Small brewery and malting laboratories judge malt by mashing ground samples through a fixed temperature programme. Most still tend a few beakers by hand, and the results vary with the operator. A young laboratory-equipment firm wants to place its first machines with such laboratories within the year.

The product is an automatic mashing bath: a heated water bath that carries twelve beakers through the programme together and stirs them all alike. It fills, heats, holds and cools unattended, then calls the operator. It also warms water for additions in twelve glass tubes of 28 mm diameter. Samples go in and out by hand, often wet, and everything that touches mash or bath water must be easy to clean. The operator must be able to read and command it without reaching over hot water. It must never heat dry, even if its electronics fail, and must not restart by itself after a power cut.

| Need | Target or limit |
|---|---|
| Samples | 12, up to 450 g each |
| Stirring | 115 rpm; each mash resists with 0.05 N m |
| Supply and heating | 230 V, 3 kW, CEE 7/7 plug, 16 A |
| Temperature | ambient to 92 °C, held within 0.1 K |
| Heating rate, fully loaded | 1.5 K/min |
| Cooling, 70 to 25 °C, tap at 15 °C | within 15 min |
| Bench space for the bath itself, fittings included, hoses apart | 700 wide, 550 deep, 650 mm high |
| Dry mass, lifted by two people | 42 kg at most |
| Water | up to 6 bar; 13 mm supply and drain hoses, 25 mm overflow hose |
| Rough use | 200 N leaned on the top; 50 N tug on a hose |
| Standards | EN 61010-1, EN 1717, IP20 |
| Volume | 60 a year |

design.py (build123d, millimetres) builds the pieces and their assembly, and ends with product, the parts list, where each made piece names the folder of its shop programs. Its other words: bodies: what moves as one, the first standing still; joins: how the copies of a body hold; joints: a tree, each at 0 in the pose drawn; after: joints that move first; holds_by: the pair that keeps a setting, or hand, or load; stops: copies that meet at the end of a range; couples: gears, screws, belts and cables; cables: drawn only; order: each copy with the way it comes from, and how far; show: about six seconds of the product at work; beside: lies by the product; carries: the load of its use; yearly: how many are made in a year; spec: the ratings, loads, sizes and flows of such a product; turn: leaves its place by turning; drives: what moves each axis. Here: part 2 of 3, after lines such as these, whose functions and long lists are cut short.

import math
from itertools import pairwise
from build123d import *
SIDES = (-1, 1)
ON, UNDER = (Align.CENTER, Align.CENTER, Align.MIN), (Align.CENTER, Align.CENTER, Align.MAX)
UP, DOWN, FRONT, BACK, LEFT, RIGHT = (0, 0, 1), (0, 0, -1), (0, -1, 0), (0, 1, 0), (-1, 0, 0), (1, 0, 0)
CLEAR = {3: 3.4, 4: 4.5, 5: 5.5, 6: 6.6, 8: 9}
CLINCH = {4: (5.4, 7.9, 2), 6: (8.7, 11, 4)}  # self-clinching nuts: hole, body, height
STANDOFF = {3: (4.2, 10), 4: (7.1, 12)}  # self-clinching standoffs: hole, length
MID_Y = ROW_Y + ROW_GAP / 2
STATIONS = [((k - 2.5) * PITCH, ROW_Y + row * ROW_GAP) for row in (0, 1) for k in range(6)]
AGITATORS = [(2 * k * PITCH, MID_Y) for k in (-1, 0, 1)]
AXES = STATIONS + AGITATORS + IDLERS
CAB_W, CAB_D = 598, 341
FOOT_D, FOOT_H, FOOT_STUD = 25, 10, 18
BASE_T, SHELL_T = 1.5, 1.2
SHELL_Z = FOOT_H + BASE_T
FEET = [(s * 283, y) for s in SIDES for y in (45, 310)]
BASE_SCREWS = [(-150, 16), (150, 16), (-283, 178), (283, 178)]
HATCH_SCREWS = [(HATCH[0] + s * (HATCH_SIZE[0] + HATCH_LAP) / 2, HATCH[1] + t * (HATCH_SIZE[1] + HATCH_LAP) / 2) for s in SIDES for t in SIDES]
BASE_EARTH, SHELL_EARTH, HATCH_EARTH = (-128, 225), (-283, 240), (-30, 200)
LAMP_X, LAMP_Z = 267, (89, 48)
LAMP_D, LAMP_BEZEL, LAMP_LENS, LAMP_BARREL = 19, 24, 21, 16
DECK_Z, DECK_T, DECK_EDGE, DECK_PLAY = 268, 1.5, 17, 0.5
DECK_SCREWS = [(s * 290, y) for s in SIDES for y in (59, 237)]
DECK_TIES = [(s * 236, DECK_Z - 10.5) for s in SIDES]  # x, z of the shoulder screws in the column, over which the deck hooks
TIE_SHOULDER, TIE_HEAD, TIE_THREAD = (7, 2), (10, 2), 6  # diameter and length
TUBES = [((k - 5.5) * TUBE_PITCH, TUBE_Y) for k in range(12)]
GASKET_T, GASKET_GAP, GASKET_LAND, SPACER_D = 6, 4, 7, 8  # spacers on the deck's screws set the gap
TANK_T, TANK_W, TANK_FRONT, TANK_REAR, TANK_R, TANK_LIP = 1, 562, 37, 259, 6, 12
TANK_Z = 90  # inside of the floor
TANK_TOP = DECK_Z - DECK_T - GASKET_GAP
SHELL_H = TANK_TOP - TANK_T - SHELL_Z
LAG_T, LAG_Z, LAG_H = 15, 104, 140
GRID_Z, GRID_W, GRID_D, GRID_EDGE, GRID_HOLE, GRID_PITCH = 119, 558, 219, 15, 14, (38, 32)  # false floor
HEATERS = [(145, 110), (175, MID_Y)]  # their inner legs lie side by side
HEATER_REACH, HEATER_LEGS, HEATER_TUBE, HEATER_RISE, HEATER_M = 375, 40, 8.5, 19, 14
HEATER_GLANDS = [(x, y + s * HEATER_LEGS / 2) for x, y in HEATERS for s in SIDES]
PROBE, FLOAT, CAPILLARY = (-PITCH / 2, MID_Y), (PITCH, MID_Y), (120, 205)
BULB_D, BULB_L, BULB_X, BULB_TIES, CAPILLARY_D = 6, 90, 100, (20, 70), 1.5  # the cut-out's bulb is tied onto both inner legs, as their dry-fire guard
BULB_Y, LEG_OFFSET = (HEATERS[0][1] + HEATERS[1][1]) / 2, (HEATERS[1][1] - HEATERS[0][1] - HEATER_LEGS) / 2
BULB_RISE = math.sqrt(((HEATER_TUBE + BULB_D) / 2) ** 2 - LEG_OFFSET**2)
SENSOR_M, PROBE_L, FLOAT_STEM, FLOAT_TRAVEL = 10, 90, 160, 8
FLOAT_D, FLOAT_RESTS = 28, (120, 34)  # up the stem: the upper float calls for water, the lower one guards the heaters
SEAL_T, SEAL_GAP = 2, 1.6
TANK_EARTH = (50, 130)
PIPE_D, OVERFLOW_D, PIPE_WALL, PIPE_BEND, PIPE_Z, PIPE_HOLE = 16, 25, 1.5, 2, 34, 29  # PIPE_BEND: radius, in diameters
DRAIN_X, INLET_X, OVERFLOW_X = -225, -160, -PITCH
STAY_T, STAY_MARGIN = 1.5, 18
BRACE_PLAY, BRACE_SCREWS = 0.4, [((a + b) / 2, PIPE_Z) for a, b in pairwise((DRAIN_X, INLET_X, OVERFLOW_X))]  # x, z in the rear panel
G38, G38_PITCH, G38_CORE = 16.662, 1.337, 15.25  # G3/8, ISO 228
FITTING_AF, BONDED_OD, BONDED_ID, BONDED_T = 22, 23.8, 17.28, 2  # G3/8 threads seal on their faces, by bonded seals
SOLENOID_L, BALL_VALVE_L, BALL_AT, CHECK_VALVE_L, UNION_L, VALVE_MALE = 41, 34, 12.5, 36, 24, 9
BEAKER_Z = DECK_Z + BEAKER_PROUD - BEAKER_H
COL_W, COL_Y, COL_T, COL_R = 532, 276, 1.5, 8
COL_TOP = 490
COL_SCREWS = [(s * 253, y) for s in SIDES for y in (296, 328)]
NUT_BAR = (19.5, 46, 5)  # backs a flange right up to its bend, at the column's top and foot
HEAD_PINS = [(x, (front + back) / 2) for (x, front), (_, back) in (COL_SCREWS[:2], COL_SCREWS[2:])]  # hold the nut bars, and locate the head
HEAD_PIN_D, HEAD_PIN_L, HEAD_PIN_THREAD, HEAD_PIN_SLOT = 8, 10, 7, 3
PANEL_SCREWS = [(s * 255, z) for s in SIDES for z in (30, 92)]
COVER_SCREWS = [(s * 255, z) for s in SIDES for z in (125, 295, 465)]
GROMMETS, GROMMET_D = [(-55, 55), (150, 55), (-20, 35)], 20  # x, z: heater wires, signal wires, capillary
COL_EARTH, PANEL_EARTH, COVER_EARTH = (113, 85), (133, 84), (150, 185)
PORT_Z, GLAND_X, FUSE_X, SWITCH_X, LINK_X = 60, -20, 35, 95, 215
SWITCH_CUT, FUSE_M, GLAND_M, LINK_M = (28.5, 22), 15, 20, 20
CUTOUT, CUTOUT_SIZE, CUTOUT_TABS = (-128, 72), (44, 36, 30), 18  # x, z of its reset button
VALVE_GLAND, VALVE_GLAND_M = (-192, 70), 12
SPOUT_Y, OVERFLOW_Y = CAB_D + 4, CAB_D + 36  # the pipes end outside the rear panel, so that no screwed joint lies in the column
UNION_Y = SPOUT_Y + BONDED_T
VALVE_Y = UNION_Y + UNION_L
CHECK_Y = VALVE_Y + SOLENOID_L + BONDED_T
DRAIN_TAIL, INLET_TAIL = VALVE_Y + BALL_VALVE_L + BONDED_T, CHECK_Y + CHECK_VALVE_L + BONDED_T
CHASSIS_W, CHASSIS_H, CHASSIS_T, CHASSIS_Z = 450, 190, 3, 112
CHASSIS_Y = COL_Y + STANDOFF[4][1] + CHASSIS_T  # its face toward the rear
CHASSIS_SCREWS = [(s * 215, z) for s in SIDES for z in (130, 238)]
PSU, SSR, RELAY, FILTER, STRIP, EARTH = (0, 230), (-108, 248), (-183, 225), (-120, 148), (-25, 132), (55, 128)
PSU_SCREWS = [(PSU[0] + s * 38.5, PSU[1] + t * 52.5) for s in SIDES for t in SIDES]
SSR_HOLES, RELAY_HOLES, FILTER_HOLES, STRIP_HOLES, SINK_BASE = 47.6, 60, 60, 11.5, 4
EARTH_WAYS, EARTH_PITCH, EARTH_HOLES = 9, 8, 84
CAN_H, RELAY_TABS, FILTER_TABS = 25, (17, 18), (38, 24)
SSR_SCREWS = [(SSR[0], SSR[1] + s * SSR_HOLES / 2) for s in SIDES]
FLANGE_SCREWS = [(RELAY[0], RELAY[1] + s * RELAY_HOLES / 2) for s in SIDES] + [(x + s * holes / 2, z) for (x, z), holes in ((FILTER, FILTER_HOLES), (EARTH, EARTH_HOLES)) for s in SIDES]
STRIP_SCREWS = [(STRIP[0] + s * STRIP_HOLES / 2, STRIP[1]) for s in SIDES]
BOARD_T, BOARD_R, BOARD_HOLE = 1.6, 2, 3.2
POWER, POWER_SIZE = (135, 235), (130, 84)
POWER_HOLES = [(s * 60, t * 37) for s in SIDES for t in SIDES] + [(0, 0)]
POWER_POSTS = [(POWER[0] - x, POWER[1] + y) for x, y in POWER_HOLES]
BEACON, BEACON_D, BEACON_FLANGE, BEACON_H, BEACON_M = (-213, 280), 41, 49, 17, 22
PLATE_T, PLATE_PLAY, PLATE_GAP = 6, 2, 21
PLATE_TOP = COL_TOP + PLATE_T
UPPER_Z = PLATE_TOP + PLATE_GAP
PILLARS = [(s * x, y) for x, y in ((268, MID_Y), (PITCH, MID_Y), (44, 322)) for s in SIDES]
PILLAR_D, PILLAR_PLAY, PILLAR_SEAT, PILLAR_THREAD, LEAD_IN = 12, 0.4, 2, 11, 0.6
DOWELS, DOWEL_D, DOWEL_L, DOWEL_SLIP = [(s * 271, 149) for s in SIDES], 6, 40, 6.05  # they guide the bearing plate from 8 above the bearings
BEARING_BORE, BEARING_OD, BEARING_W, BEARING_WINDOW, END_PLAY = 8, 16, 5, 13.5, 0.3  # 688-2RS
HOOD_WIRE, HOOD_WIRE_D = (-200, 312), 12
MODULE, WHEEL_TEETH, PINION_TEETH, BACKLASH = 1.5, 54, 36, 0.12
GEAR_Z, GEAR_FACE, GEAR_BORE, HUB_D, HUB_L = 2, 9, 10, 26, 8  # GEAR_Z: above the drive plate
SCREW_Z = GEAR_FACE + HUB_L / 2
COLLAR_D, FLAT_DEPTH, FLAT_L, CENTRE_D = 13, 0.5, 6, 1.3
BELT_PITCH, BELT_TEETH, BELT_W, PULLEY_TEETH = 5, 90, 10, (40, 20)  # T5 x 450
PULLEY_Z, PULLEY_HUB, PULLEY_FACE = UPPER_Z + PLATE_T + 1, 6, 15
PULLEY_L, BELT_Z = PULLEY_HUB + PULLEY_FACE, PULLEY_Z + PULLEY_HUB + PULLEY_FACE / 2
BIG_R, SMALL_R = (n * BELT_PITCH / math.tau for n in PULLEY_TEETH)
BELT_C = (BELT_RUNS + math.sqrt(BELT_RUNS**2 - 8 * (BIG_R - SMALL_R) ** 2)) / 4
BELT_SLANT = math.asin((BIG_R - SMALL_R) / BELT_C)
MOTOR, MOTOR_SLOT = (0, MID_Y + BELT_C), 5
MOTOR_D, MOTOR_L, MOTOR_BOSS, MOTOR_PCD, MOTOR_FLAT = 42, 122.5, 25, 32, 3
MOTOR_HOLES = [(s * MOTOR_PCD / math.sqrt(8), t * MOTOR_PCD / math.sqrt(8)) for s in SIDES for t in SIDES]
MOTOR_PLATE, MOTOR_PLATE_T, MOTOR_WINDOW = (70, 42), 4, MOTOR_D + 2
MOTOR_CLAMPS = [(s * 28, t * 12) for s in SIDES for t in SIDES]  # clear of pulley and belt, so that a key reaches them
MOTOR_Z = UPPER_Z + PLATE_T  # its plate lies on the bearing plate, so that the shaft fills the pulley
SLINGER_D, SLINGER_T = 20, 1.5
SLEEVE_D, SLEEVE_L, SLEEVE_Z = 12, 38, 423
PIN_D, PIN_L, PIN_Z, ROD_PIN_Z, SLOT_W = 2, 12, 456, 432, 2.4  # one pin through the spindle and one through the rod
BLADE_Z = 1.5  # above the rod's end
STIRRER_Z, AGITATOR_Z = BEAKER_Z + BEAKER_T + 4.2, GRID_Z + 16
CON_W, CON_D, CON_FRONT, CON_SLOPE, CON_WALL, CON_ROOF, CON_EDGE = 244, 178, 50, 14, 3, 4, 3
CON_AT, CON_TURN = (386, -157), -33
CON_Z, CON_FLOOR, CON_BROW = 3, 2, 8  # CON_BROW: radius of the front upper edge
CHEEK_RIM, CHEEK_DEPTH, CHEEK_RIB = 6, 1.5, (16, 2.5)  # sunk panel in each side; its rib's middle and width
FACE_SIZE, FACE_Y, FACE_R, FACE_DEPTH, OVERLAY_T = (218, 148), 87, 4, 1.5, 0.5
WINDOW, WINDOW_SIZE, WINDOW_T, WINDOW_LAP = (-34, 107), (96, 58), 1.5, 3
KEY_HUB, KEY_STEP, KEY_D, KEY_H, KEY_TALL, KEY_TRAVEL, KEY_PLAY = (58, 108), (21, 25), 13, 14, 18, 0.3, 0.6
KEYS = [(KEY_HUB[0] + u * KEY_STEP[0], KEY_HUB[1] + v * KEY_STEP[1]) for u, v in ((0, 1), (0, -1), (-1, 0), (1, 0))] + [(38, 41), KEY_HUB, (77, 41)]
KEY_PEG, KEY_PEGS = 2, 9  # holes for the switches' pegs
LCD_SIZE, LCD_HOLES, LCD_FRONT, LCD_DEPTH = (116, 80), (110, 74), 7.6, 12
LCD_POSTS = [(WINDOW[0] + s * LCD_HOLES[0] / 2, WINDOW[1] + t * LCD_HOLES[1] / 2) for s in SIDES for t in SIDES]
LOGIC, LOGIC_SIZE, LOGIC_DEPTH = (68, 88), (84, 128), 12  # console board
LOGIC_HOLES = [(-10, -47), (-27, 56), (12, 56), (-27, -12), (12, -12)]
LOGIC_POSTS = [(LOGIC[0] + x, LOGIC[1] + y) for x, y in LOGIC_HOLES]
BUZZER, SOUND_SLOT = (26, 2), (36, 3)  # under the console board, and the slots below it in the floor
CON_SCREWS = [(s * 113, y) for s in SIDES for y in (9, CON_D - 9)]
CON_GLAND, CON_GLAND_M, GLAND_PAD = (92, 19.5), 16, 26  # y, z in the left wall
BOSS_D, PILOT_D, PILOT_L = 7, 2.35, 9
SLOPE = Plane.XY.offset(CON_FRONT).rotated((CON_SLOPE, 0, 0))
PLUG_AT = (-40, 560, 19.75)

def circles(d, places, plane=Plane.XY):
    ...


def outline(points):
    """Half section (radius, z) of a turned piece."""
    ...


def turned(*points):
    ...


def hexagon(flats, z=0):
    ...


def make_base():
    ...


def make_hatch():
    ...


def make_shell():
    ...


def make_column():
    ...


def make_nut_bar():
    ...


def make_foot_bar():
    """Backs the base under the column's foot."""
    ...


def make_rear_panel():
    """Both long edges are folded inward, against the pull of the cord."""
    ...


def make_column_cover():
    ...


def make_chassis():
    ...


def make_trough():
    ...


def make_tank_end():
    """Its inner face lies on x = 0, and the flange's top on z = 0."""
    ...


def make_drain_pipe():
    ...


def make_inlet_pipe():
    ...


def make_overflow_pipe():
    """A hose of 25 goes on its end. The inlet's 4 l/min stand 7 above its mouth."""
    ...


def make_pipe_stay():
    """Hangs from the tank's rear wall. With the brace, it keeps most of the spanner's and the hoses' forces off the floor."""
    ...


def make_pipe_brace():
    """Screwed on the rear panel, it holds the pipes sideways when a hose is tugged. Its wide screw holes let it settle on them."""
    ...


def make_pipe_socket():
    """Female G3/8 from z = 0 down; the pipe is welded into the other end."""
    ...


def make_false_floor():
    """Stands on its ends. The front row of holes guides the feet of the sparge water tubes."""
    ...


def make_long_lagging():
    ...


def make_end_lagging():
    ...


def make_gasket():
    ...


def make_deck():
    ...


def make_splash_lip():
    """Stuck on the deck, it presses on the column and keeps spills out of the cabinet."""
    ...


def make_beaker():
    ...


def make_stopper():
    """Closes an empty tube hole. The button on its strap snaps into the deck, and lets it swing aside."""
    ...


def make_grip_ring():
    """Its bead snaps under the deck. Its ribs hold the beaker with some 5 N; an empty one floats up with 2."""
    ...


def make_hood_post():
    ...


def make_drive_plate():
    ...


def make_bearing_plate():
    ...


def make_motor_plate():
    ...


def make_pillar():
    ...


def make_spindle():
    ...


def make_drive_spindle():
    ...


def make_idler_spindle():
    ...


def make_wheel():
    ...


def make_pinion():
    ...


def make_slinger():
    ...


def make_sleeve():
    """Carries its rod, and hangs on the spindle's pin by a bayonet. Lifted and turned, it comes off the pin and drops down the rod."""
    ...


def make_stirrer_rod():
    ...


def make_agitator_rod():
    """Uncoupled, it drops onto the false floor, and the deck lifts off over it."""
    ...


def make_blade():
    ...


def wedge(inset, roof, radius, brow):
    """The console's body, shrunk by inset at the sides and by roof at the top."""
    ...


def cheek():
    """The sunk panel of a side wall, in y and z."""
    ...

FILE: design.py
def make_console_case():
    lapped = [size + 2 * WINDOW_LAP + 0.6 for size in WINDOW_SIZE]
    with BuildPart() as case:
        add(wedge(0, 0, CON_EDGE, CON_BROW))
        add(wedge(CON_WALL, CON_ROOF, 1, CON_BROW - CON_ROOF), mode=Mode.SUBTRACT)
        for s in SIDES:
            extrude(Pos(X=s * CON_W / 2) * cheek(), CHEEK_DEPTH, (-s, 0, 0), mode=Mode.SUBTRACT)
        extrude(circles(GLAND_PAD, [CON_GLAND], Plane.YZ.offset(-CON_W / 2)), CON_WALL)
        with BuildSketch(Plane.XY.offset(CON_Z + CON_FLOOR), mode=Mode.PRIVATE) as corners:  # posts for the floor
            with Locations(*CON_SCREWS):
                RectangleRounded(13, 13, 3)
        with BuildPart(mode=Mode.PRIVATE) as posts:
            extrude(corners.sketch, 120)
            split(bisect_by=SLOPE.offset(1 - CON_ROOF), keep=Keep.BOTTOM)
        add(posts.part)
        extrude(circles(PILOT_D, CON_SCREWS, Plane.XY.offset(CON_Z + CON_FLOOR)), PILOT_L, mode=Mode.SUBTRACT)
        for places, depth in ((LCD_POSTS, LCD_DEPTH), (LOGIC_POSTS, LOGIC_DEPTH)):
            extrude(circles(BOSS_D, places, SLOPE.offset(-depth)), depth - CON_ROOF + 1)
            extrude(circles(PILOT_D, places, SLOPE.offset(-depth)), PILOT_L, mode=Mode.SUBTRACT)
        for at, size, r, depth in (((0, FACE_Y), FACE_SIZE, FACE_R, FACE_DEPTH), (WINDOW, lapped, 2, FACE_DEPTH + WINDOW_T), (WINDOW, WINDOW_SIZE, 2, CON_ROOF)):
            with BuildSketch(SLOPE):
                with Locations(at):
                    RectangleRounded(*size, r)
            extrude(amount=-depth, mode=Mode.SUBTRACT)
        extrude(circles(KEY_D + 2 * KEY_PLAY, KEYS, SLOPE), -CON_ROOF, mode=Mode.SUBTRACT)
        extrude(circles(CON_GLAND_M + 0.4, [CON_GLAND], Plane.YZ.offset(-CON_W / 2)), CON_WALL, mode=Mode.SUBTRACT)
    return case.part


def make_console_floor():
    with BuildPart() as floor:
        with BuildSketch():
            with Locations((0, CON_D / 2)):
                RectangleRounded(CON_W - 2 * CON_WALL - 1, CON_D - 2 * CON_WALL - 1, 2)
            with Locations(*CON_SCREWS):
                Circle(CLEAR[3] / 2 + 0.1, mode=Mode.SUBTRACT)
            with Locations((LOGIC[0] + BUZZER[0], LOGIC[1] + BUZZER[1])):
                with GridLocations(0, 2 * SOUND_SLOT[1], 1, 10):
                    SlotOverall(*SOUND_SLOT, mode=Mode.SUBTRACT)
        extrude(amount=CON_FLOOR)
    return floor.part


def make_overlay():
    with BuildPart() as overlay:
        with BuildSketch():
            with Locations((0, FACE_Y)):
                RectangleRounded(FACE_SIZE[0] - 1, FACE_SIZE[1] - 1, FACE_R - 0.5)
            with Locations(WINDOW):
                RectangleRounded(*WINDOW_SIZE, 1, mode=Mode.SUBTRACT)
            with Locations(*KEYS):
                Circle(KEY_D / 2 + KEY_PLAY, mode=Mode.SUBTRACT)
        extrude(amount=OVERLAY_T)
    return overlay.part


def make_window():
    with BuildPart() as window:
        with BuildSketch():
            RectangleRounded(*[size + 2 * WINDOW_LAP for size in WINDOW_SIZE], 2)
        extrude(amount=WINDOW_T)
    return window.part


def board(size, holes, pegs=()):
    with BuildPart() as laminate:
        with BuildSketch():
            RectangleRounded(*size, BOARD_R)
            with Locations(*holes):
                Circle(BOARD_HOLE / 2, mode=Mode.SUBTRACT)
            for at in pegs:
                with Locations(at):
                    Circle(KEY_PEG / 2, mode=Mode.SUBTRACT)
        extrude(amount=BOARD_T)
    return laminate.part


def make_console_board():
    return board(LOGIC_SIZE, LOGIC_HOLES, [(x - LOGIC[0], y - LOGIC[1] + s * KEY_PEGS / 2) for x, y in KEYS for s in SIDES])


def make_power_board():
    return board(POWER_SIZE, POWER_HOLES)


# ---------------------------------------------------------------- bought parts


def screw(d, length, head, height, drive):
    """Button or pan head; drive: the hexagon socket across flats, or 0 for a cross recess."""
    with BuildPart() as part:
        with BuildSketch(Plane.XZ):
            with BuildLine():
                Polyline((0.22 * head, height), (0, height), (0, -length), (0.39 * d, -length), (d / 2, 0.12 * d - length), (d / 2, 0), (head / 2, 0), (head / 2, 0.15 * height))
                RadiusArc((head / 2, 0.15 * height), (0.22 * head, height), -0.5 * head)
            make_face()
        revolve()
        if drive:
            extrude(hexagon(drive, height), -0.6 * height, mode=Mode.SUBTRACT)
        else:
            with Locations(*[Location((0, 0, height), (0, 0, a)) for a in (0, 90)]):
                Box(0.5 * head, 0.7, height, mode=Mode.SUBTRACT)
    return part.part


def button_screw(d, length):
    return screw(d, length, *{4: (7.6, 2.2, 2.5), 5: (9.5, 2.75, 3), 8: (14, 4.4, 5)}[d])


def make_set_screw():
    with BuildPart() as part:
        Cylinder(2, 8, align=UNDER)
        chamfer(part.edges().group_by(Axis.Z)[0], 0.45)
        extrude(hexagon(2), -2.5, mode=Mode.SUBTRACT)
    return part.part


def nut(d, flats, height):
    with BuildPart() as part:
        extrude(hexagon(flats), height)
        Hole(d / 2)
    return part.part


def make_shoulder_screw():
    """The shoulder's foot lies on z = 0."""
    (d, length), (head, height) = TIE_SHOULDER, TIE_HEAD
    with BuildPart() as part:
        revolve(outline([(0, -TIE_THREAD), (1.5, -TIE_THREAD), (2, 0.5 - TIE_THREAD), (2, 0), (d / 2, 0), (d / 2, length), (head / 2 - 0.5, length), (head / 2, length + 0.5),
                         (head / 2, length + height), (0, length + height)]))
        extrude(hexagon(2.5, length + height), -2.5, mode=Mode.SUBTRACT)
    return part.part


def make_locating_pin():
    r = HEAD_PIN_D / 2
    with BuildPart() as part:
        revolve(outline([(0, -HEAD_PIN_THREAD), (2, -HEAD_PIN_THREAD), (2.5, 0.5 - HEAD_PIN_THREAD), (2.5, 0), (r, 0), (r, HEAD_PIN_L - 3), (r - 1.5, HEAD_PIN_L), (0, HEAD_PIN_L)]))
        extrude(hexagon(3, HEAD_PIN_L), -4, mode=Mode.SUBTRACT)
    return part.part


def make_dowel():
    with BuildPart() as part:
        Cylinder(DOWEL_D / 2, DOWEL_L, align=ON)
        chamfer(part.edges().filter_by(GeomType.CIRCLE), 0.6)
    return part.part


def tube(outer, inner, length):
    with BuildPart() as part:
        Cylinder(outer / 2, length, align=ON)
        Hole(inner / 2)
    return part.part


def clinch_nut(d):
    hole, body, height = CLINCH[d]
    return turned((d / 2, -0.9), (hole / 2, -0.9), (hole / 2, 0), (body / 2, 0), (body / 2, height), (d / 2, height))


def make_foot():
    return turned((0, -FOOT_H), (9.5, -FOOT_H), (10.7, 1.2 - FOOT_H), (FOOT_D / 2, 0), (3, 0), (3, FOOT_STUD - 0.6), (2.4, FOOT_STUD), (0, FOOT_STUD))


def grommet(d, t, lip):
    r = d / 2
    return turned((r - 2.5, 2), (r + 1.7, 2), (r + 2.5, 1.2), (r + 2.5, 0), (r, 0), (r, -t), (r + lip, -t), (r + lip, -t - 1.2), (r + lip - 0.8, -t - 2), (r - 2.5, -t - 2))


def make_ring_terminal():
    with BuildPart() as part:
        Cylinder(4.25, 0.8, align=ON)
        Box(9, 3.4, 0.8, align=(Align.MIN, Align.CENTER, Align.MIN))
        extrude(circles(4.9, [(0, 2.5)], Plane.YZ.offset(7.8)), 10.5)
        Hole(2.15)
    return part.part


def make_motor():
    with BuildPart() as motor:
        r = MOTOR_D / 2
        revolve(outline([(4.1, 2.5), (MOTOR_BOSS / 2, 2.5), (MOTOR_BOSS / 2, 0), (r, 0), (r, -41), (r - 0.5, -41.5), (r - 0.1, -42), (r - 0.1, -107.5), (r - 2, -108.5),
                         (r - 2, -MOTOR_L), (0, -MOTOR_L), (0, -8), (4.1, -8)]))
        extrude(circles(4, MOTOR_HOLES), -8, mode=Mode.SUBTRACT)
        with Locations((0, 8, -MOTOR_L)):  # six-way plug: motor and encoder
            Box(15, 5, 4.5, align=UNDER)
    return motor.part


def make_motor_shaft():
    with BuildPart() as shaft:
        revolve(outline([(0, -8), (4, -8), (4, 21.6), (3.6, 22), (0, 22)]))
        with Locations((MOTOR_FLAT, 0, 6)):
            Box(4, 8, 16, align=(Align.MIN, Align.CENTER, Align.MIN), mode=Mode.SUBTRACT)
    return shaft.part


def pulley(count, hub):
    """T5, with a groove and the set screw on +x. Without a hub, the screw lies sunk in the teeth."""
    r = count * BELT_PITCH / math.tau - 0.42
    with BuildPart() as part:
        with BuildSketch(Plane.XY.offset(hub)):
            Circle(r)
            with PolarLocations(r, count):
                Polygon((0.3, 1.7), (-1.95, 0.9), (-1.95, -0.9), (0.3, -1.7), align=None, mode=Mode.SUBTRACT)
        extrude(amount=PULLEY_FACE)
        with Locations((0, 0, hub), (0, 0, hub + PULLEY_FACE - 1.5)):
            Cylinder(r + 2.5, 1.5, align=ON)
        if hub:
            Cylinder(11.5, hub, align=ON)
        Hole(4)
        extrude(circles(4, [(0, (hub or PULLEY_FACE) / 2)], Plane.YZ), 16, mode=Mode.SUBTRACT)
    return part.part


def on_belt(s, h):
    """The point s along the belt, clockwise from where it leaves the large pulley, and h outside its pitch line."""
    a, run = BELT_SLANT, BELT_C * math.cos(BELT_SLANT)
    wrap = SMALL_R * (math.pi - 2 * a)
    if s < run:
        return (BIG_R + h) * math.sin(a) + s * math.cos(a), (BIG_R + h) * math.cos(a) - s * math.sin(a)
    if s < run + wrap:
        t = math.pi / 2 - a - (s - run) / SMALL_R
        return BELT_C + (SMALL_R + h) * math.cos(t), (SMALL_R + h) * math.sin(t)
    if (s := s - run - wrap) < run:
        return BELT_C + (SMALL_R + h) * math.sin(a) - s * math.cos(a), -(SMALL_R + h) * math.cos(a) - s * math.sin(a)
    t = a - math.pi / 2 - (s - run) / BIG_R
    return (BIG_R + h) * math.cos(t), (BIG_R + h) * math.sin(t)


def make_belt():
    tooth = [(-1.325, -0.4), (-0.888, -1.6), (0.888, -1.6), (1.325, -0.4)]
    a, b = on_belt(0, 0.6), on_belt(BELT_C * math.cos(BELT_SLANT), 0.6)
    with BuildPart() as belt:
        with BuildSketch():
            with BuildLine():
                Line(a, b)
                ThreePointArc(b, (BELT_C + SMALL_R + 0.6, 0), (b[0], -b[1]))
                Line((b[0], -b[1]), (a[0], -a[1]))
                ThreePointArc((a[0], -a[1]), (-BIG_R - 0.6, 0), a)
            make_face()
            Polygon(*[on_belt((k + 0.5) * BELT_PITCH + u, h) for k in range(BELT_TEETH) for u, h in tooth][::-1], align=None, mode=Mode.SUBTRACT)
        extrude(amount=BELT_W / 2, both=True)
    return belt.part


def make_heater():
    """A hairpin whose legs turn down through the tank's floor; its hexagons seat on z = 0."""
    y, z = HEATER_LEGS / 2, HEATER_RISE - SEAL_GAP
    legs = [(0, s * y) for s in SIDES]
    with BuildPart() as heater:
        with BuildLine() as path:
            FilletPolyline((0, -y, 0), (0, -y, z), (y - HEATER_REACH, -y, z), radius=12)
            ThreePointArc((y - HEATER_REACH, -y, z), (-HEATER_REACH, 0, z), (y - HEATER_REACH, y, z))
            FilletPolyline((y - HEATER_REACH, y, z), (0, y, z), (0, y, 0), radius=12)
        sweep(circles(HEATER_TUBE, legs[:1]), path.wire())
        for leg in legs:
            extrude(Pos(leg) * hexagon(19), 5)
        for d, length in ((HEATER_M, 15), (7.5, 25)):
            extrude(circles(d, legs), -length)
        with Locations(*[(*leg, -25) for leg in legs]):
            Box(0.8, 6.3, 11, align=UNDER)
    return heater.part


def sensor(stem, length):
    """A stem on an M10 x 1 gland that is put in from inside the tank."""
    with BuildPart() as part:
        extrude(hexagon(16), 5)
        Cylinder(SENSOR_M / 2, 14, align=UNDER)
        Cylinder(stem / 2, length, align=ON)
    return part.part


def make_float_stem():
    with BuildPart() as part:
        add(sensor(8, FLOAT_STEM))
        with Locations(*[(0, 0, z + up) for z in FLOAT_RESTS for up in (-2, FLOAT_D + FLOAT_TRAVEL)]):  # collars
            Cylinder(7, 2, align=ON)
    return part.part


def make_float():
    with BuildPart() as part:
        Cylinder(FLOAT_D / 2, FLOAT_D, align=ON)
        fillet(part.edges(), 6)
        Hole(4.25)
    return part.part


def make_cutout():
    """Its neck and the reset button pass the panel, which lies on z = 0; the tabs stand toward -x."""
    with BuildPart() as part:
        Box(*CUTOUT_SIZE, align=UNDER)
        fillet(part.edges().filter_by(Axis.Z), 3)
        Cylinder(SENSOR_M / 2, 9, align=ON)
        Cylinder(2.5, 14, align=ON)
        with Locations(*[(-CUTOUT_SIZE[0] / 2, s * CUTOUT_TABS / 2, 9 - CUTOUT_SIZE[2]) for s in SIDES]):
            Box(9, 6.3, 0.8, align=(Align.MAX, Align.CENTER, Align.CENTER))
    return part.part


def make_capillary_gland():
    """The hexagon seats under the tank's floor."""
    with BuildPart() as part:
        Cylinder(SENSOR_M / 2, 12, align=ON)
        extrude(hexagon(17), -5)
        extrude(hexagon(13), -13)
        Hole(CAPILLARY_D / 2 + 0.05)
    return part.part


def make_bulb_tie():
    """Drawn tight round two heater legs and the bulb, which lie along z."""
    with BuildPart() as tie:
        with BuildSketch():
            with Locations((-LEG_OFFSET, 0), (LEG_OFFSET, 0)):
                Circle(HEATER_TUBE / 2)
            with Locations((0, BULB_RISE)):
                Circle(BULB_D / 2)
            bundle = make_hull()
            offset(amount=0.3)
            with Locations((0, -HEATER_TUBE / 2)):  # lock
                Rectangle(8, 4, align=(Align.CENTER, Align.MAX))
            add(bundle, mode=Mode.SUBTRACT)
        extrude(amount=2.3, both=True)
    return tie.part


def make_hose_tail():
    barbs = [p for k in range(5) for p in ((7.15, 12.5 + 4.5 * k), (6.4, 17 + 4.5 * k))]
    with BuildPart() as part:
        revolve(outline([(0, -8), (G38 / 2 - 0.8, -8), (G38 / 2, -7.2), (G38 / 2, 1), (6.5, 1), (6.5, 12.5), *barbs, (0, 35)]))
        extrude(hexagon(FITTING_AF), 7)
        Hole(5)
    return part.part


def make_ball_valve():
    """The male end's shoulder lies on z = 0, the stem points to +x."""
    with BuildPart() as body:
        revolve(outline([(0, -VALVE_MALE), (G38 / 2 - 1, -VALVE_MALE), (G38 / 2, 1 - VALVE_MALE), (G38 / 2, 0), (10, 0), (10, BALL_VALVE_L), (0, BALL_VALVE_L)]))
        extrude(hexagon(FITTING_AF), 5)
        extrude(hexagon(FITTING_AF, BALL_VALVE_L), -11.5)
        extrude(circles(10, [(0, BALL_AT)], Plane.YZ), 16.7)
        Hole(4)
        extrude(circles(G38, [(0, 0)], Plane.XY.offset(BALL_VALVE_L)), -9.5, mode=Mode.SUBTRACT)
        extrude(circles(5.2, [(0, BALL_AT)], Plane.YZ), 17, mode=Mode.SUBTRACT)
        with Locations((0, 0, BALL_AT)):
            Sphere(5.75, mode=Mode.SUBTRACT)
    return body.part


def make_ball():
    """Ball, stem and T handle, shut."""
    with BuildPart() as ball:
        Sphere(5.6)
        extrude(circles(5, [(0, 0)], Plane.YZ), 18)
        extrude(circles(8, [(0, 0)], Plane.XZ), 6, both=True, mode=Mode.SUBTRACT)
        with BuildSketch(Plane.YZ.offset(17)):
            Circle(5)
            SlotOverall(24, 5.5)
        extrude(amount=10)
    return ball.part


def make_solenoid_valve():
    """The outlet's shoulder lies on z = 0, the coil stands toward +x."""
    seat = [(0, SOLENOID_L / 2)]
    with BuildPart() as valve:
        Box(26, 26, SOLENOID_L, align=ON)
        Cylinder(G38 / 2, VALVE_MALE, align=UNDER)
        chamfer(valve.edges().group_by(Axis.Z)[0], 1)
        extrude(circles(14, seat, Plane.YZ), 54)
        with Locations((16, 0, SOLENOID_L / 2)):
            Box(33, 28, 30, align=(Align.MIN, Align.CENTER, Align.CENTER))
        for d, depth in ((G38, 10), (10, 15.5)):
            extrude(circles(d, [(0, 0)], Plane.XY.offset(SOLENOID_L)), -depth, mode=Mode.SUBTRACT)
        extrude(circles(7, [(-2, 0)], Plane.XY.offset(-VALVE_MALE)), VALVE_MALE + 23, mode=Mode.SUBTRACT)
        for d, low, high in ((4, -2, 3), (14, 3, 10), (8.1, 10, 33)):  # orifice, chamber, the plunger's tube
            extrude(circles(d, seat, Plane.YZ.offset(low)), high - low, mode=Mode.SUBTRACT)
    return valve.part


def make_union():
    """The male end's shoulder lies on z = 0. Its nut draws the valve on without turning it."""
    with BuildPart() as body:
        revolve(outline([(0, -VALVE_MALE), (G38 / 2 - 1, -VALVE_MALE), (G38 / 2, 1 - VALVE_MALE), (G38 / 2, 0), (7.5, 0), (7.5, UNION_L), (0, UNION_L)]))
        extrude(hexagon(FITTING_AF), 6)
        extrude(hexagon(FITTING_AF, UNION_L), -12)
        Hole(5.5)
        extrude(circles(G38, [(0, 0)], Plane.XY.offset(UNION_L)), -9.5, mode=Mode.SUBTRACT)
    return body.part


def make_check_valve():
    """The outlet's shoulder lies on z = 0."""
    with BuildPart() as body:
        revolve(outline([(0, -VALVE_MALE), (G38 / 2 - 1, -VALVE_MALE), (G38 / 2, 1 - VALVE_MALE), (G38 / 2, 0), (10, 0), (10, CHECK_VALVE_L), (0, CHECK_VALVE_L)]))
        extrude(hexagon(FITTING_AF), 6)
        extrude(hexagon(FITTING_AF, CHECK_VALVE_L), -12)
        Hole(4)
        extrude(circles(G38, [(0, 0)], Plane.XY.offset(CHECK_VALVE_L)), -9.5, mode=Mode.SUBTRACT)
    return body.part


def make_supply():
    """The terminals stand at +x."""
    with BuildPart() as supply:
        Box(129, 97, 1.5, align=ON)
        with Locations((-8.5, 0, 0)):
            Box(112, 97, 30, align=ON)
        with Locations((55, -12, 0)):
            Box(15, 68, 17, align=ON)
            with GridLocations(0, 9.5, 1, 8):
                Box(15, 1.5, 25, align=ON)
        with Locations((-8.5, 0, 30)):
            with GridLocations(12, 12, 8, 7):
                Cylinder(3, 2, mode=Mode.SUBTRACT)
        with GridLocations(105, 77, 2, 2):
            Cylinder(3, 4.5, align=ON)
            Cylinder(1.5, 3.5, align=ON, mode=Mode.SUBTRACT)
    return supply.part


def make_ssr():
    with BuildPart() as ssr:
        Box(60, 45, 23, align=ON)
        with Locations((0, 0, 3)):
            with GridLocations(SSR_HOLES + 10, 0, 2, 1):
                Box(20, 10, 20, align=ON, mode=Mode.SUBTRACT)
        with Locations((0, 0, 14)):
            with GridLocations(SSR_HOLES + 6, 25.4, 2, 2):
                Box(17, 11, 20, align=ON, mode=Mode.SUBTRACT)
            with GridLocations(SSR_HOLES + 1, 25.4, 2, 2):  # terminal screws
                Cylinder(4, 3.8, align=ON)
        with GridLocations(SSR_HOLES, 0, 2, 1):
            Hole(2.25)
    return ssr.part


def make_heat_sink():
    with BuildPart() as sink:
        Box(80, 92, SINK_BASE, align=ON)
        with GridLocations(0, 71, 1, 2):
            with GridLocations(0, 6.5, 1, 4):
                Box(80, 1.5, 32, align=ON)
        with GridLocations(SSR_HOLES, 0, 2, 1):
            Hole(2.25)
    return sink.part


def flanged_can(length, width, height, holes):
    """A relay's or filter's case, with two fixing ears along x."""
    with BuildPart() as can:
        Box(length, width, height, align=ON)
        fillet(can.edges().filter_by(Axis.Z), 2)
        Box(holes + 9, 14, 2, align=ON)
        with GridLocations(holes, 0, 2, 1):
            Hole(2.25)
    return can.part


def tab_plate(length, width, tabs):
    with BuildPart() as lid:
        Box(length, width, 2, align=ON)
        fillet(lid.edges().filter_by(Axis.Z), 2)
        with GridLocations(*tabs):
            Box(0.8, 6.3, 10, align=ON)
    return lid.part


def make_filter_pole():
    with BuildPart() as pole:
        with Locations((0, 0, 2.6)):
            Box(FILTER_TABS[0], 6.3, 0.8, align=ON)
            with GridLocations(FILTER_TABS[0], 0, 2, 1):
                Box(0.8, 6.3, 8.4, align=ON)
    return pole.part


def make_filter_lid():
    with BuildPart() as lid:
        Box(50, 45, 4, align=ON)
        fillet(lid.edges().filter_by(Axis.Z), 2)
        with GridLocations(0, FILTER_TABS[1], 1, 2):
            add(make_filter_pole(), mode=Mode.SUBTRACT)
    return lid.part


def make_earth_bar():
    with BuildPart() as bar:
        Box(EARTH_WAYS * EARTH_PITCH, 9, 9, align=ON)
        Box(EARTH_HOLES + 9, 9, 2, align=ON)
        with GridLocations(EARTH_HOLES, 0, 2, 1):
            Hole(2.25)
        with GridLocations(EARTH_PITCH, 0, EARTH_WAYS, 1):  # clamp screws
            Cylinder(3, 12, align=ON)
    return bar.part


def make_terminal_strip():
    with BuildPart() as strip:
        Box(33.5, 21, 8, align=ON)
        with GridLocations(STRIP_HOLES, 10.8, 3, 2):
            Cylinder(3.4, 17.5, align=ON)
        with Locations((0, 0, 13.5)):
            with GridLocations(STRIP_HOLES, 10.8, 3, 2):
                Cylinder(2.8, 4, align=ON, mode=Mode.SUBTRACT)
        with GridLocations(STRIP_HOLES, 0, 2, 1):
            Hole(1.8)
    return strip.part


def gland(d, flats, height, bore):
    with BuildPart() as part:
        r = flats / 2
        revolve(outline([(0, -8), (d / 2, -8), (d / 2, 0), (r - 1, 0), (r - 1, height - 5), (r - 4, height), (0, height)]))
        extrude(hexagon(flats), 4.5)
        extrude(hexagon(flats, 6.5), 11)
        Hole(bore / 2)
    return part.part


def make_mains_switch():
    length, width = SWITCH_CUT
    with BuildPart() as housing:
        Box(31, 25, 2.2, align=ON)
        Box(length - 0.3, width - 0.3, 17, align=UNDER)
        for s in SIDES:  # snap wedges
            extrude(outline([(s * (length / 2 - 0.2), -SHELL_T), (s * (length / 2 + 0.55), -SHELL_T - 0.6), (s * (length / 2 - 0.2), -11)]), 4.8, both=True)
        with Locations((0, 0, -5.6)):
            Box(length - 2.3, width - 1.7, 10, align=ON, mode=Mode.SUBTRACT)
        extrude(circles(1.3, [(0, 1.1)], Plane.XZ), width / 2 - 0.4, both=True, mode=Mode.SUBTRACT)
        with Locations((5, 0, -17)):
            with GridLocations(10, 11, 2, 2):
                Box(0.8, 6.3, 9, align=UNDER)
    return housing.part


def make_rocker():
    with BuildPart() as rocker:
        extrude(outline([(0, 1.4), (12.3, 3.2), (12.6, -2), (-12.6, -2), (-12.3, 3.2)]), 10, both=True)
        extrude(circles(1.2, [(0, 0)], Plane.XZ), 10.55, both=True)
    return rocker.part


def make_mains_plug():
    with BuildPart() as plug:
        revolve(outline([(0, 0), (18.4, 0), (18.4, 17.5), (19.75, 17.5), (19.75, 21.5), (9, 38), (7, 38), (5.5, 62), (0, 62)]))
        extrude(circles(4.8, [(-9.5, 0), (9.5, 0)]), -19)
    return plug.part


def make_lamp_bezel():
    r = LAMP_BEZEL / 2
    return turned((0, -LAMP_BARREL), (LAMP_D / 2, -LAMP_BARREL), (LAMP_D / 2, 0), (r, 0), (r, 1.6), (r - 1.2, 3), (LAMP_LENS / 2, 3), (LAMP_LENS / 2, 0.5), (0, 0.5))


def make_lamp_lens():
    with BuildPart() as lens:
        with Locations((0, 0, 0.5)):
            Cylinder(LAMP_LENS / 2, 5.5, align=ON)
        fillet(lens.edges().group_by(Axis.Z)[-1], 2.8)
    return lens.part


def make_beacon():
    r = BEACON_D / 2
    with BuildPart() as beacon:
        revolve(outline([(0, -18), (BEACON_M / 2, -18), (BEACON_M / 2, 0), (BEACON_FLANGE / 2, 0), (BEACON_FLANGE / 2, 2), (r, 2), (r - 0.5, BEACON_H), (0, BEACON_H)]))
        fillet(beacon.edges().group_by(Axis.Z)[-1], 1.5)
    return beacon.part


def make_display():
    """The board's front face lies on z = 0."""
    with BuildPart() as display:
        Box(*LCD_SIZE, BOARD_T, align=UNDER)
        Box(WINDOW_SIZE[0] + 6, WINDOW_SIZE[1] + 8, LCD_FRONT, align=ON)
        with GridLocations(*LCD_HOLES, 2, 2):
            Hole(1.6)
        with Locations((0, LCD_HOLES[1] / 2, -BOARD_T)):  # pin header
            Box(20, 2.5, 8, align=UNDER)
    return display.part


def make_key_switch():
    with BuildPart() as body:
        Box(12, 12, 3.5, align=ON)
        with GridLocations(13.5, 5, 2, 2):
            Box(2, 1, 0.3, align=ON)
        with Locations((0, 0, 2.4)):
            Cylinder(3.5, 2, align=ON, mode=Mode.SUBTRACT)
    return body.part


def key_cap(height):
    with BuildPart() as key:
        revolve(outline([(0, 2.4 + KEY_TRAVEL), (3.4, 2.4 + KEY_TRAVEL), (3.4, 4.6), (KEY_D / 2, 4.6), (KEY_D / 2, height), (0, height)]))
        fillet(key.edges().group_by(Axis.Z)[-1], 1.5)
    return key.part


# ---------------------------------------------------------------- places


def facing(point, way):
    """A place whose z points along way."""
    return Location(Plane(point, z_dir=way))


def rear(at, y, turn=0):
    """A place at x, z whose z points to the rear, and whose y points up."""
    return Location(Plane((at[0], y, at[1]), x_dir=LEFT, z_dir=BACK)) * Rot(Z=turn)


def meshes():
    """Driver and follower of each mesh, as places in AXES, in the order in which the drive passes."""
    reach = MODULE * (WHEEL_TEETH + PINION_TEETH) / 2 + 0.1
    reached, pairs = [AXES.index(AGITATORS[1])], []
    for driver in reached:
        for k, axis in enumerate(AXES):
            if k not in reached and math.dist(axis, AXES[driver]) < reach:
                reached.append(k)
                pairs.append((driver, k))
    return pairs


def phases():
    """The angle of each spindle at which its teeth lie in their neighbour's gaps, and in the belt's."""
    count = lambda k: WHEEL_TEETH if k < len(STATIONS) else PINION_TEETH
    angles = {AXES.index(AGITATORS[1]): 180 - math.degrees(BELT_SLANT + BELT_PITCH / 2 / BIG_R)}
    for a, b in meshes():
        line = math.degrees(math.atan2(AXES[b][1] - AXES[a][1], AXES[b][0] - AXES[a][0]))
        angles[b] = 90 + (line + 180 - (180 - (line - angles[a]) * count(a)) / count(b) - 90) % (360 / count(b))
    return [angles[k] for k in range(len(AXES))]


PHASES = phases()
MOTOR_PHASE = 180 - math.degrees(BELT_SLANT + (BELT_PITCH / 2 - BELT_C * math.cos(BELT_SLANT) % BELT_PITCH) / SMALL_R)
WHEELS, PINIONS, TAILS, DRIVER = range(12), range(12, 17), range(15), 13  # places in AXES
CONSOLE = Pos(*CON_AT) * Rot(Z=CON_TURN)
FACE = CONSOLE * Location(SLOPE)
POWER_BOARD = rear(POWER, CHASSIS_Y - CHASSIS_T + STANDOFF[3][1])
CONSOLE_BOARD = FACE * Pos(*LOGIC, -LOGIC_DEPTH - BOARD_T)
TANK_Y = (TANK_FRONT + TANK_REAR) / 2
TANK_UNDER, PANEL_Y = TANK_Z - TANK_T, CAB_D + SHELL_T
FLIP, SIDEWAYS = Rot(X=180), Rot(Y=90)
EARTHS = {"column": rear(COL_EARTH, COL_Y + COL_T), "panel": rear(PANEL_EARTH, CAB_D) * FLIP, "cover": rear(COVER_EARTH, CAB_D) * FLIP,
          "base": Pos(*BASE_EARTH, SHELL_Z), "shell": Pos(*SHELL_EARTH, SHELL_Z + SHELL_T), "hatch": Pos(*HATCH_EARTH, FOOT_H) * Rot(Z=-90),
          "tank": Pos(*TANK_EARTH, TANK_UNDER - 1) * FLIP}


def axis(k, z):
    return Pos(*AXES[k], z) * Rot(Z=PHASES[k])


def motor_axis(z):
    return Pos(*MOTOR, z) * Rot(Z=MOTOR_PHASE)


def valve(x, y):
    """A place on a pipe's axis whose z points to the rear, and whose x points up."""
    return Location(Plane((x, y, PIPE_Z), x_dir=UP, z_dir=BACK))


def along_legs(x):
    """A place between the heaters' inner legs whose z points to the left, and whose y points up."""
    return Location(Plane((x, BULB_Y, TANK_Z + HEATER_RISE), x_dir=FRONT, z_dir=LEFT))


if __name__ == "__main__":
    m4x8, m4x10, m4x12, m5x12, m5x16, m8x12, m8x16 = (button_screw(*size) for size in ((4, 8), (4, 10), (4, 12), (5, 12), (5, 16), (8, 12), (8, 16)))
    m3x6, m3x12, tapping, set_screw = screw(3, 6, 5.6, 2.4, 0), screw(3, 12, 5.6, 2.4, 0), screw(2.9, 9.5, 5.5, 2.4, 0), make_set_screw()
    clinch4, clinch6, m4_nut = clinch_nut(4), clinch_nut(6), nut(4, 7, 3.2)
    chassis_post, board_post = tube(STANDOFF[4][0], 4, STANDOFF[4][1]), tube(STANDOFF[3][0], 3, STANDOFF[3][1])
    stud, lug, lock_washer = turned((0, 0), (2, 0), (2, 11.5), (1.55, 12), (0, 12)), make_ring_terminal(), tube(8, 4.3, 0.5)
    foot, column_grommet, tank_end, socket, tail = make_foot(), grommet(GROMMET_D, COL_T, 1.5), make_tank_end(), make_pipe_socket(), make_hose_tail()
    heater, heater_seal, heater_nut = make_heater(), tube(22, HEATER_M, SEAL_T), nut(HEATER_M, 21, 7)
    sensor_seal, sensor_nut = tube(16, SENSOR_M, SEAL_T), nut(SENSOR_M, 16, 5)
    long_lagging, end_lagging, ring, beaker = make_long_lagging(), make_end_lagging(), make_grip_ring(), make_beaker()
    union, bonded_seal, level_float, bulb_tie = make_union(), tube(BONDED_OD, BONDED_ID, BONDED_T), make_float(), make_bulb_tie()
    shoulder_screw, locating_pin, dowel = make_shoulder_screw(), make_locating_pin(), make_dowel()
    pillar, post, plain_spindle, idler_spindle, wheel, pinion = make_pillar(), make_hood_post(), make_spindle(), make_idler_spindle(), make_wheel(), make_pinion()
    inner_ring, outer_ring = tube(10.6, BEARING_BORE, BEARING_W), tube(BEARING_OD, 10.8, BEARING_W)
    slinger, sleeve, pin, stirrer, agitator, blade = make_slinger(), make_sleeve(), tube(PIN_D, 1.2, PIN_L), make_stirrer_rod(), make_agitator_rod(), make_blade()
    bezel, lens, lamp_nut, key_switch, key, tall_key = make_lamp_bezel(), make_lamp_lens(), nut(LAMP_D, 22, 3), make_key_switch(), key_cap(KEY_H), key_cap(KEY_TALL)
    nut_bar, deck_spacer, filter_pole = make_nut_bar(), tube(SPACER_D, 4.3, GASKET_GAP), make_filter_pole()
    foot_bar, stopper = make_foot_bar(), make_stopper()

    pad = turned((0, -3), (4.2, -3), (5, 0), (0, 0))
    bearing_z = (PLATE_TOP - BEARING_W, UPPER_Z - END_PLAY)
    lamps = [facing((LAMP_X, 0, z), FRONT) for z in LAMP_Z]
    keys = [FACE * Pos(*at, -LOGIC_DEPTH) for at in KEYS]
    console_gland = CONSOLE * facing((-CON_W / 2, *CON_GLAND), LEFT)
    assembly = Compound(children=[
        Pos(0, 0, FOOT_H) * make_base(),  # Base-1
        Pos(0, 0, FOOT_H - SHELL_T) * make_hatch(),  # Hatch-1
        *[Pos(*at, SHELL_Z) * clinch4 for at in HATCH_SCREWS],  # Hatch nut
        *[Pos(*at, FOOT_H - SHELL_T) * FLIP * m4x8 for at in HATCH_SCREWS],  # Hatch screw
        Pos(0, 0, SHELL_Z) * make_shell(),  # Cabinet shell-1
        *[Pos(*at, FOOT_H) * foot for at in FEET],  # Foot
        *[Pos(*at, SHELL_Z + SHELL_T) * clinch6 for at in FEET],  # Clinch nut M6
        *[Pos(*at, SHELL_Z + SHELL_T) * clinch4 for at in BASE_SCREWS],  # Base nut
        *[Pos(*at, FOOT_H) * FLIP * m4x8 for at in BASE_SCREWS],  # Base screw
        *[Pos(*at, SHELL_Z + SHELL_H - SHELL_T) * FLIP * clinch4 for at in DECK_SCREWS],  # Deck nut
        lamps[0] * bezel,  # Heating lamp-1
        lamps[0] * lens,  # Red lens-1
        lamps[1] * bezel,  # Power lamp-1
        lamps[1] * lens,  # Green lens-1
        *[place * Pos(0, 0, -SHELL_T - 3) * lamp_nut for place in lamps],  # Lamp nut
        *[Location(Plane((s * (CAB_W / 2 - SHELL_T), TANK_Y, LAG_Z + LAG_H / 2), x_dir=BACK, z_dir=(-s, 0, 0))) * end_lagging for s in SIDES],  # End lagging
        Pos(0, 0, TANK_Z) * make_trough(),  # Tank trough-1
        *[Pos(s * TANK_W / 2, TANK_Y, TANK_TOP) * Rot(Z=90 - 90 * s) * tank_end for s in SIDES],  # Tank end
        Pos(DRAIN_X, MID_Y, PIPE_Z) * make_drain_pipe(),  # Drain pipe-1
        Pos(INLET_X, MID_Y, PIPE_Z) * make_inlet_pipe(),  # Inlet pipe-1
        Pos(OVERFLOW_X, MID_Y, PIPE_Z) * make_overflow_pipe(),  # Overflow pipe-1
        *[valve(x, SPOUT_Y) * socket for x in (DRAIN_X, INLET_X)],  # Pipe socket
        Pos(0, TANK_REAR, 0) * make_pipe_stay(),  # Pipe stay-1
        valve(DRAIN_X, UNION_Y) * union,  # Drain union-1
        valve(INLET_X, UNION_Y) * union,  # Inlet union-1
        valve(DRAIN_X, VALVE_Y) * make_ball_valve(),  # Drain valve-1
        valve(DRAIN_X, VALVE_Y + BALL_AT) * make_ball(),  # Drain valve handle-1
        valve(INLET_X, VALVE_Y) * make_solenoid_valve(),  # Inlet valve-1
        valve(INLET_X, VALVE_Y + SOLENOID_L / 2) * SIDEWAYS * turned((0, 3), (4, 3), (4, 31), (0, 31)),  # Inlet valve plunger-1
        valve(INLET_X, CHECK_Y) * make_check_valve(),  # Check valve-1
        *[valve(x, y) * tail for x, y in ((DRAIN_X, DRAIN_TAIL), (INLET_X, INLET_TAIL))],  # Hose tail
        *[valve(x, y - BONDED_T) * bonded_seal for x, y in ((DRAIN_X, UNION_Y), (INLET_X, UNION_Y), (INLET_X, CHECK_Y), (DRAIN_X, DRAIN_TAIL), (INLET_X, INLET_TAIL))],  # Bonded seal
        *[Pos(*at, TANK_Z + SEAL_GAP) * heater for at in HEATERS],  # Heater
        *[Pos(*at, TANK_Z + (SEAL_GAP - SEAL_T) / 2) * heater_seal for at in HEATER_GLANDS],  # Heater seal
        *[Pos(*at, TANK_UNDER) * FLIP * heater_nut for at in HEATER_GLANDS],  # Heater nut
        Pos(*PROBE, TANK_Z + SEAL_GAP) * sensor(6, PROBE_L),  # Temperature probe-1
        Pos(*FLOAT, TANK_Z + SEAL_GAP) * make_float_stem(),  # Level switch-1
        *[Pos(*FLOAT, TANK_Z + SEAL_GAP + z) * level_float for z in FLOAT_RESTS],  # Level switch float
        rear(CUTOUT, CAB_D) * make_cutout(),  # Thermal cut-out-1
        rear(CUTOUT, PANEL_Y) * sensor_nut,  # Cut-out nut-1
        Pos(*CAPILLARY, TANK_UNDER - SEAL_GAP) * make_capillary_gland(),  # Capillary gland-1
        along_legs(BULB_X) * Pos(0, BULB_RISE) * turned((0, 0), (1.2, 0), (BULB_D / 2, 3), (BULB_D / 2, BULB_L - 1), (2, BULB_L), (0, BULB_L)),  # Cut-out bulb-1
        *[along_legs(BULB_X - back) * bulb_tie for back in BULB_TIES],  # Bulb tie
        *[Pos(*at, z + (SEAL_GAP - SEAL_T) / 2) * sensor_seal for at, z in ((PROBE, TANK_Z), (FLOAT, TANK_Z), (CAPILLARY, TANK_UNDER - SEAL_GAP))],  # Sensor seal
        *[Pos(*at, z) * sensor_nut for at, z in ((PROBE, TANK_UNDER - 5), (FLOAT, TANK_UNDER - 5), (CAPILLARY, TANK_Z))],  # Sensor nut
        Pos(*TANK_EARTH, TANK_UNDER) * FLIP * turned((0, 0), (6.5, 0), (6.5, 1), (2, 1), (2, 9.6), (1.6, 10), (0, 10)),  # Tank earth stud-1
        *[Location(Plane((0, y, LAG_Z + LAG_H / 2), x_dir=RIGHT, z_dir=way)) * long_lagging for y, way in ((TANK_FRONT, FRONT), (TANK_REAR, BACK))],  # Long lagging
        Pos(0, TANK_Y, GRID_Z) * make_false_floor(),  # False floor-1
        Pos(0, 0, TANK_TOP + (GASKET_GAP - GASKET_T) / 2) * make_gasket(),  # Deck gasket-1
        *[Pos(*at, TANK_TOP) * deck_spacer for at in DECK_SCREWS],  # Deck spacer
        Pos(0, 0, DECK_Z) * make_deck(),  # Deck-1
        *[Pos(*at, DECK_Z) * m4x12 for at in DECK_SCREWS],  # Deck screw
        Pos(0, 0, DECK_Z) * make_splash_lip(),  # Splash lip-1
        *[rear(at, COL_Y + COL_T) * clinch4 for at in DECK_TIES],  # Tie nut
        *[facing((x, COL_Y, z), FRONT) * shoulder_screw for x, z in DECK_TIES],  # Tie screw
        *[Pos(*at, DECK_Z) * ring for at in STATIONS],  # Grip ring
        *[Pos(*at, DECK_Z) * Rot(Z=45) * stopper for at in TUBES],  # Stopper
        *[Pos(*at, BEAKER_Z) * beaker for at in STATIONS],  # Beaker
        Pos(0, 0, SHELL_Z) * make_column(),  # Column-1
        *[Pos(*at, z) * nut_bar for z in (COL_TOP - COL_T - NUT_BAR[2], SHELL_Z + COL_T) for at in HEAD_PINS],  # Nut bar
        *[Pos(*at, FOOT_H - NUT_BAR[2]) * foot_bar for at in HEAD_PINS],  # Foot bar
        *[Pos(*at, COL_TOP) * locating_pin for at in HEAD_PINS],  # Head pin
        *[Pos(*at, FOOT_H - NUT_BAR[2]) * FLIP * m5x16 for at in COL_SCREWS],  # Column screw
        *[Pos(*at, PLATE_TOP) * m5x16 for at in COL_SCREWS],  # Head screw, thread lock
        *[facing((x, CAB_D - COL_T, z), FRONT) * clinch4 for x, z in PANEL_SCREWS + COVER_SCREWS],  # Cover nut
        *[rear(at, PANEL_Y) * m4x8 for at in PANEL_SCREWS + COVER_SCREWS],  # Cover screw
        *[rear(at, COL_Y + COL_T) * column_grommet for at in GROMMETS],  # Grommet
        *[rear(at, COL_Y) * chassis_post for at in CHASSIS_SCREWS],  # Chassis standoff
        Pos(0, CHASSIS_Y, 0) * make_chassis(),  # Chassis-1
        *[rear(at, CHASSIS_Y) * m4x8 for at in CHASSIS_SCREWS],  # Chassis screw
        *[place * Pos(0, 0, -t) * stud for place, t in zip(EARTHS.values(), (COL_T, SHELL_T, SHELL_T, BASE_T, SHELL_T, SHELL_T))],  # Earth stud
        *[place * lug for place in EARTHS.values()],  # Earth lug
        *[place * Pos(0, 0, 0.8) * lock_washer for place in EARTHS.values()],  # Toothed lock washer
        *[place * Pos(0, 0, 1.3) * m4_nut for place in EARTHS.values()],  # Earth nut
        *[facing((x, CHASSIS_Y - CHASSIS_T, z), FRONT) * clinch4 for x, z in SSR_SCREWS + FLANGE_SCREWS],  # Chassis nut
        rear(EARTH, CHASSIS_Y) * make_earth_bar(),  # Earth bar-1
        rear(PSU, CHASSIS_Y, -90) * make_supply(),  # Power supply-1
        *[rear(at, CHASSIS_Y - CHASSIS_T) * FLIP * m3x6 for at in PSU_SCREWS],  # Supply screw
        rear(SSR, CHASSIS_Y, 90) * make_heat_sink(),  # Heat sink-1
        rear(SSR, CHASSIS_Y + SINK_BASE, 90) * make_ssr(),  # Solid state relay-1
        *[rear(at, CHASSIS_Y + SINK_BASE + 3) * m4x12 for at in SSR_SCREWS],  # Sink screw
        rear(RELAY, CHASSIS_Y, 90) * flanged_can(50, 34, CAN_H, RELAY_HOLES),  # Safety relay-1
        rear(RELAY, CHASSIS_Y + CAN_H, 90) * tab_plate(50, 34, (*RELAY_TABS, 3, 2)),  # Safety relay terminals-1
        rear(FILTER, CHASSIS_Y) * flanged_can(50, 45, CAN_H, FILTER_HOLES),  # Mains filter-1
        rear(FILTER, CHASSIS_Y + CAN_H) * make_filter_lid(),  # Mains filter terminals-1
        *[rear(FILTER, CHASSIS_Y + CAN_H) * Pos(0, s * FILTER_TABS[1] / 2) * filter_pole for s in SIDES],  # Mains filter pole
        *[rear(at, CHASSIS_Y + 2) * m4x8 for at in FLANGE_SCREWS],  # Flange screw
        rear(STRIP, CHASSIS_Y) * make_terminal_strip(),  # Terminal strip-1
        *[rear(at, CHASSIS_Y + 8) * m3x12 for at in STRIP_SCREWS],  # Strip screw
        *[rear(at, CHASSIS_Y - CHASSIS_T) * board_post for at in POWER_POSTS],  # Board standoff
        POWER_BOARD * make_power_board(),  # Power board-1
        *[POWER_BOARD * Pos(*at, BOARD_T) * m3x6 for at in POWER_HOLES],  # Board screw
        Pos(0, CAB_D, 0) * make_rear_panel(),  # Rear panel-1
        *[facing((x, CAB_D, z), FRONT) * clinch4 for x, z in BRACE_SCREWS],  # Brace nut
        Pos(0, PANEL_Y, 0) * make_pipe_brace(),  # Pipe brace-1
        *[rear(at, PANEL_Y + STAY_T) * m4x8 for at in BRACE_SCREWS],  # Brace screw
        Pos(0, CAB_D, 0) * make_column_cover(),  # Column cover-1
        rear((GLAND_X, PORT_Z), PANEL_Y) * gland(GLAND_M, 25, 27, 8.6),  # Cord gland-1
        rear((GLAND_X, PORT_Z), CAB_D) * FLIP * nut(GLAND_M, 26, 6),  # Cord gland nut-1
        rear(VALVE_GLAND, PANEL_Y) * gland(VALVE_GLAND_M, 15, 22, 4.2),  # Valve gland-1
        rear(VALVE_GLAND, CAB_D) * FLIP * nut(VALVE_GLAND_M, 17, 5),  # Valve gland nut-1
        rear((FUSE_X, PORT_Z), PANEL_Y) * turned((0, -38), (2, -38), (2, -32), (6, -32), (6, -12), (FUSE_M / 2, -12), (FUSE_M / 2, 0), (9.5, 0), (9.5, 3), (7.5, 3), (7, 12), (0, 12)),  # Fuse holder-1
        rear((FUSE_X, PORT_Z), CAB_D) * FLIP * nut(FUSE_M, 19, 4),  # Fuse holder nut-1
        rear((SWITCH_X, PORT_Z), PANEL_Y) * make_mains_switch(),  # Mains switch-1
        rear((SWITCH_X, PORT_Z), PANEL_Y + 1.1) * Rot(Y=8) * make_rocker(),  # Mains switch rocker-1
        rear((LINK_X, PORT_Z), CAB_D) * turned((0, -13.5), (7, -13.5), (7, -8.5), (10, -8.5), (10, -2.5), (12, -2.5), (12, 0), (10, 0), (10, 13), (8.5, 13), (8.5, 1), (0, 1)),  # Link socket-1
        rear((LINK_X, PORT_Z), PANEL_Y) * nut(LINK_M, 23, 2),  # Link socket nut-1
        rear((LINK_X, PORT_Z), CAB_D + 1) * turned((0, 0), (8.35, 0), (8.35, 12), (10, 12), (10, 3.5), (11.75, 3.5), (11.75, 15.6), (10.5, 15.6), (10.5, 30), (6.5, 38), (6.5, 45), (0, 45)),  # Link plug-1
        facing(PLUG_AT, FRONT) * make_mains_plug(),  # Mains plug-1
        Pos(0, 0, COL_TOP) * make_drive_plate(),  # Drive plate-1
        Pos(*HOOD_WIRE, PLATE_TOP) * grommet(HOOD_WIRE_D, PLATE_T, 0.8),  # Hood grommet-1
        Pos(0, 0, UPPER_Z) * make_bearing_plate(),  # Bearing plate-1
        *[Pos(*at, COL_TOP) * dowel for at in DOWELS],  # Dowel
        *[Pos(*at, PLATE_TOP - PILLAR_SEAT) * pillar for at in PILLARS],  # Pillar
        *[Pos(*at, COL_TOP) * FLIP * m5x12 for at in PILLARS],  # Pillar screw
        *[Pos(*at, UPPER_Z + PLATE_T) * m5x12 for at in PILLARS],  # Pillar screw
        *[axis(k, PLATE_TOP) * plain_spindle for k in TAILS if k != DRIVER],  # Spindle
        axis(DRIVER, PLATE_TOP) * make_drive_spindle(),  # Drive spindle-1
        *[axis(k, PLATE_TOP) * idler_spindle for k in PINIONS if k not in TAILS],  # Idler spindle
        *[axis(k, PLATE_TOP + GEAR_Z) * wheel for k in WHEELS],  # Wheel
        *[axis(k, PLATE_TOP + GEAR_Z) * pinion for k in PINIONS],  # Pinion
        *[axis(k, PLATE_TOP + GEAR_Z + SCREW_Z) * Pos(GEAR_BORE / 2 - FLAT_DEPTH + 8, 0, 0) * SIDEWAYS * set_screw for k in range(len(AXES))],  # Set screw, thread lock
        axis(DRIVER, PULLEY_Z + PULLEY_HUB / 2) * Pos(BEARING_BORE / 2 - FLAT_DEPTH + 8, 0, 0) * SIDEWAYS * set_screw,  # Set screw, thread lock
        motor_axis(BELT_Z) * Pos(MOTOR_FLAT + 8, 0, 0) * SIDEWAYS * set_screw,  # Set screw, thread lock
        *[Pos(*at, z) * inner_ring for z in bearing_z for at in AXES],  # Bearing inner ring
        *[Pos(*at, z) * outer_ring for z in bearing_z for at in AXES],  # Bearing outer ring
        *[Pos(*AXES[k], COL_TOP - SLINGER_T - 0.5) * slinger for k in TAILS],  # Slinger
        *[axis(k, SLEEVE_Z) * sleeve for k in TAILS],  # Coupling sleeve
        *[axis(k, PIN_Z) * Pos(-PIN_L / 2, 0, 0) * SIDEWAYS * pin for k in TAILS],  # Sleeve pin
        *[axis(k, ROD_PIN_Z) * Pos(-PIN_L / 2, 0, 0) * SIDEWAYS * pin for k in TAILS],  # Rod pin
        *[axis(k, STIRRER_Z) * stirrer for k in WHEELS],  # Stirrer rod
        *[axis(k, AGITATOR_Z) * agitator for k in TAILS if k not in WHEELS],  # Agitator rod
        *[axis(k, (STIRRER_Z if k in WHEELS else AGITATOR_Z) + BLADE_Z) * blade for k in TAILS],  # Blade
        Pos(*MOTOR, MOTOR_Z) * make_motor_plate(),  # Motor plate-1
        Pos(*MOTOR, MOTOR_Z) * make_motor(),  # Gear motor-1
        motor_axis(MOTOR_Z) * make_motor_shaft(),  # Gear motor shaft-1
        *[Pos(*MOTOR, MOTOR_Z + MOTOR_PLATE_T) * Pos(*at) * m4x8 for at in MOTOR_HOLES],  # Motor screw, thread lock
        *[Pos(*MOTOR, MOTOR_Z + MOTOR_PLATE_T) * Pos(*at) * m4x10 for at in MOTOR_CLAMPS],  # Tension screw, thread lock
        motor_axis(BELT_Z - PULLEY_FACE / 2) * pulley(PULLEY_TEETH[1], 0),  # Motor pulley-1
        axis(DRIVER, PULLEY_Z) * pulley(PULLEY_TEETH[0], PULLEY_HUB),  # Spindle pulley-1
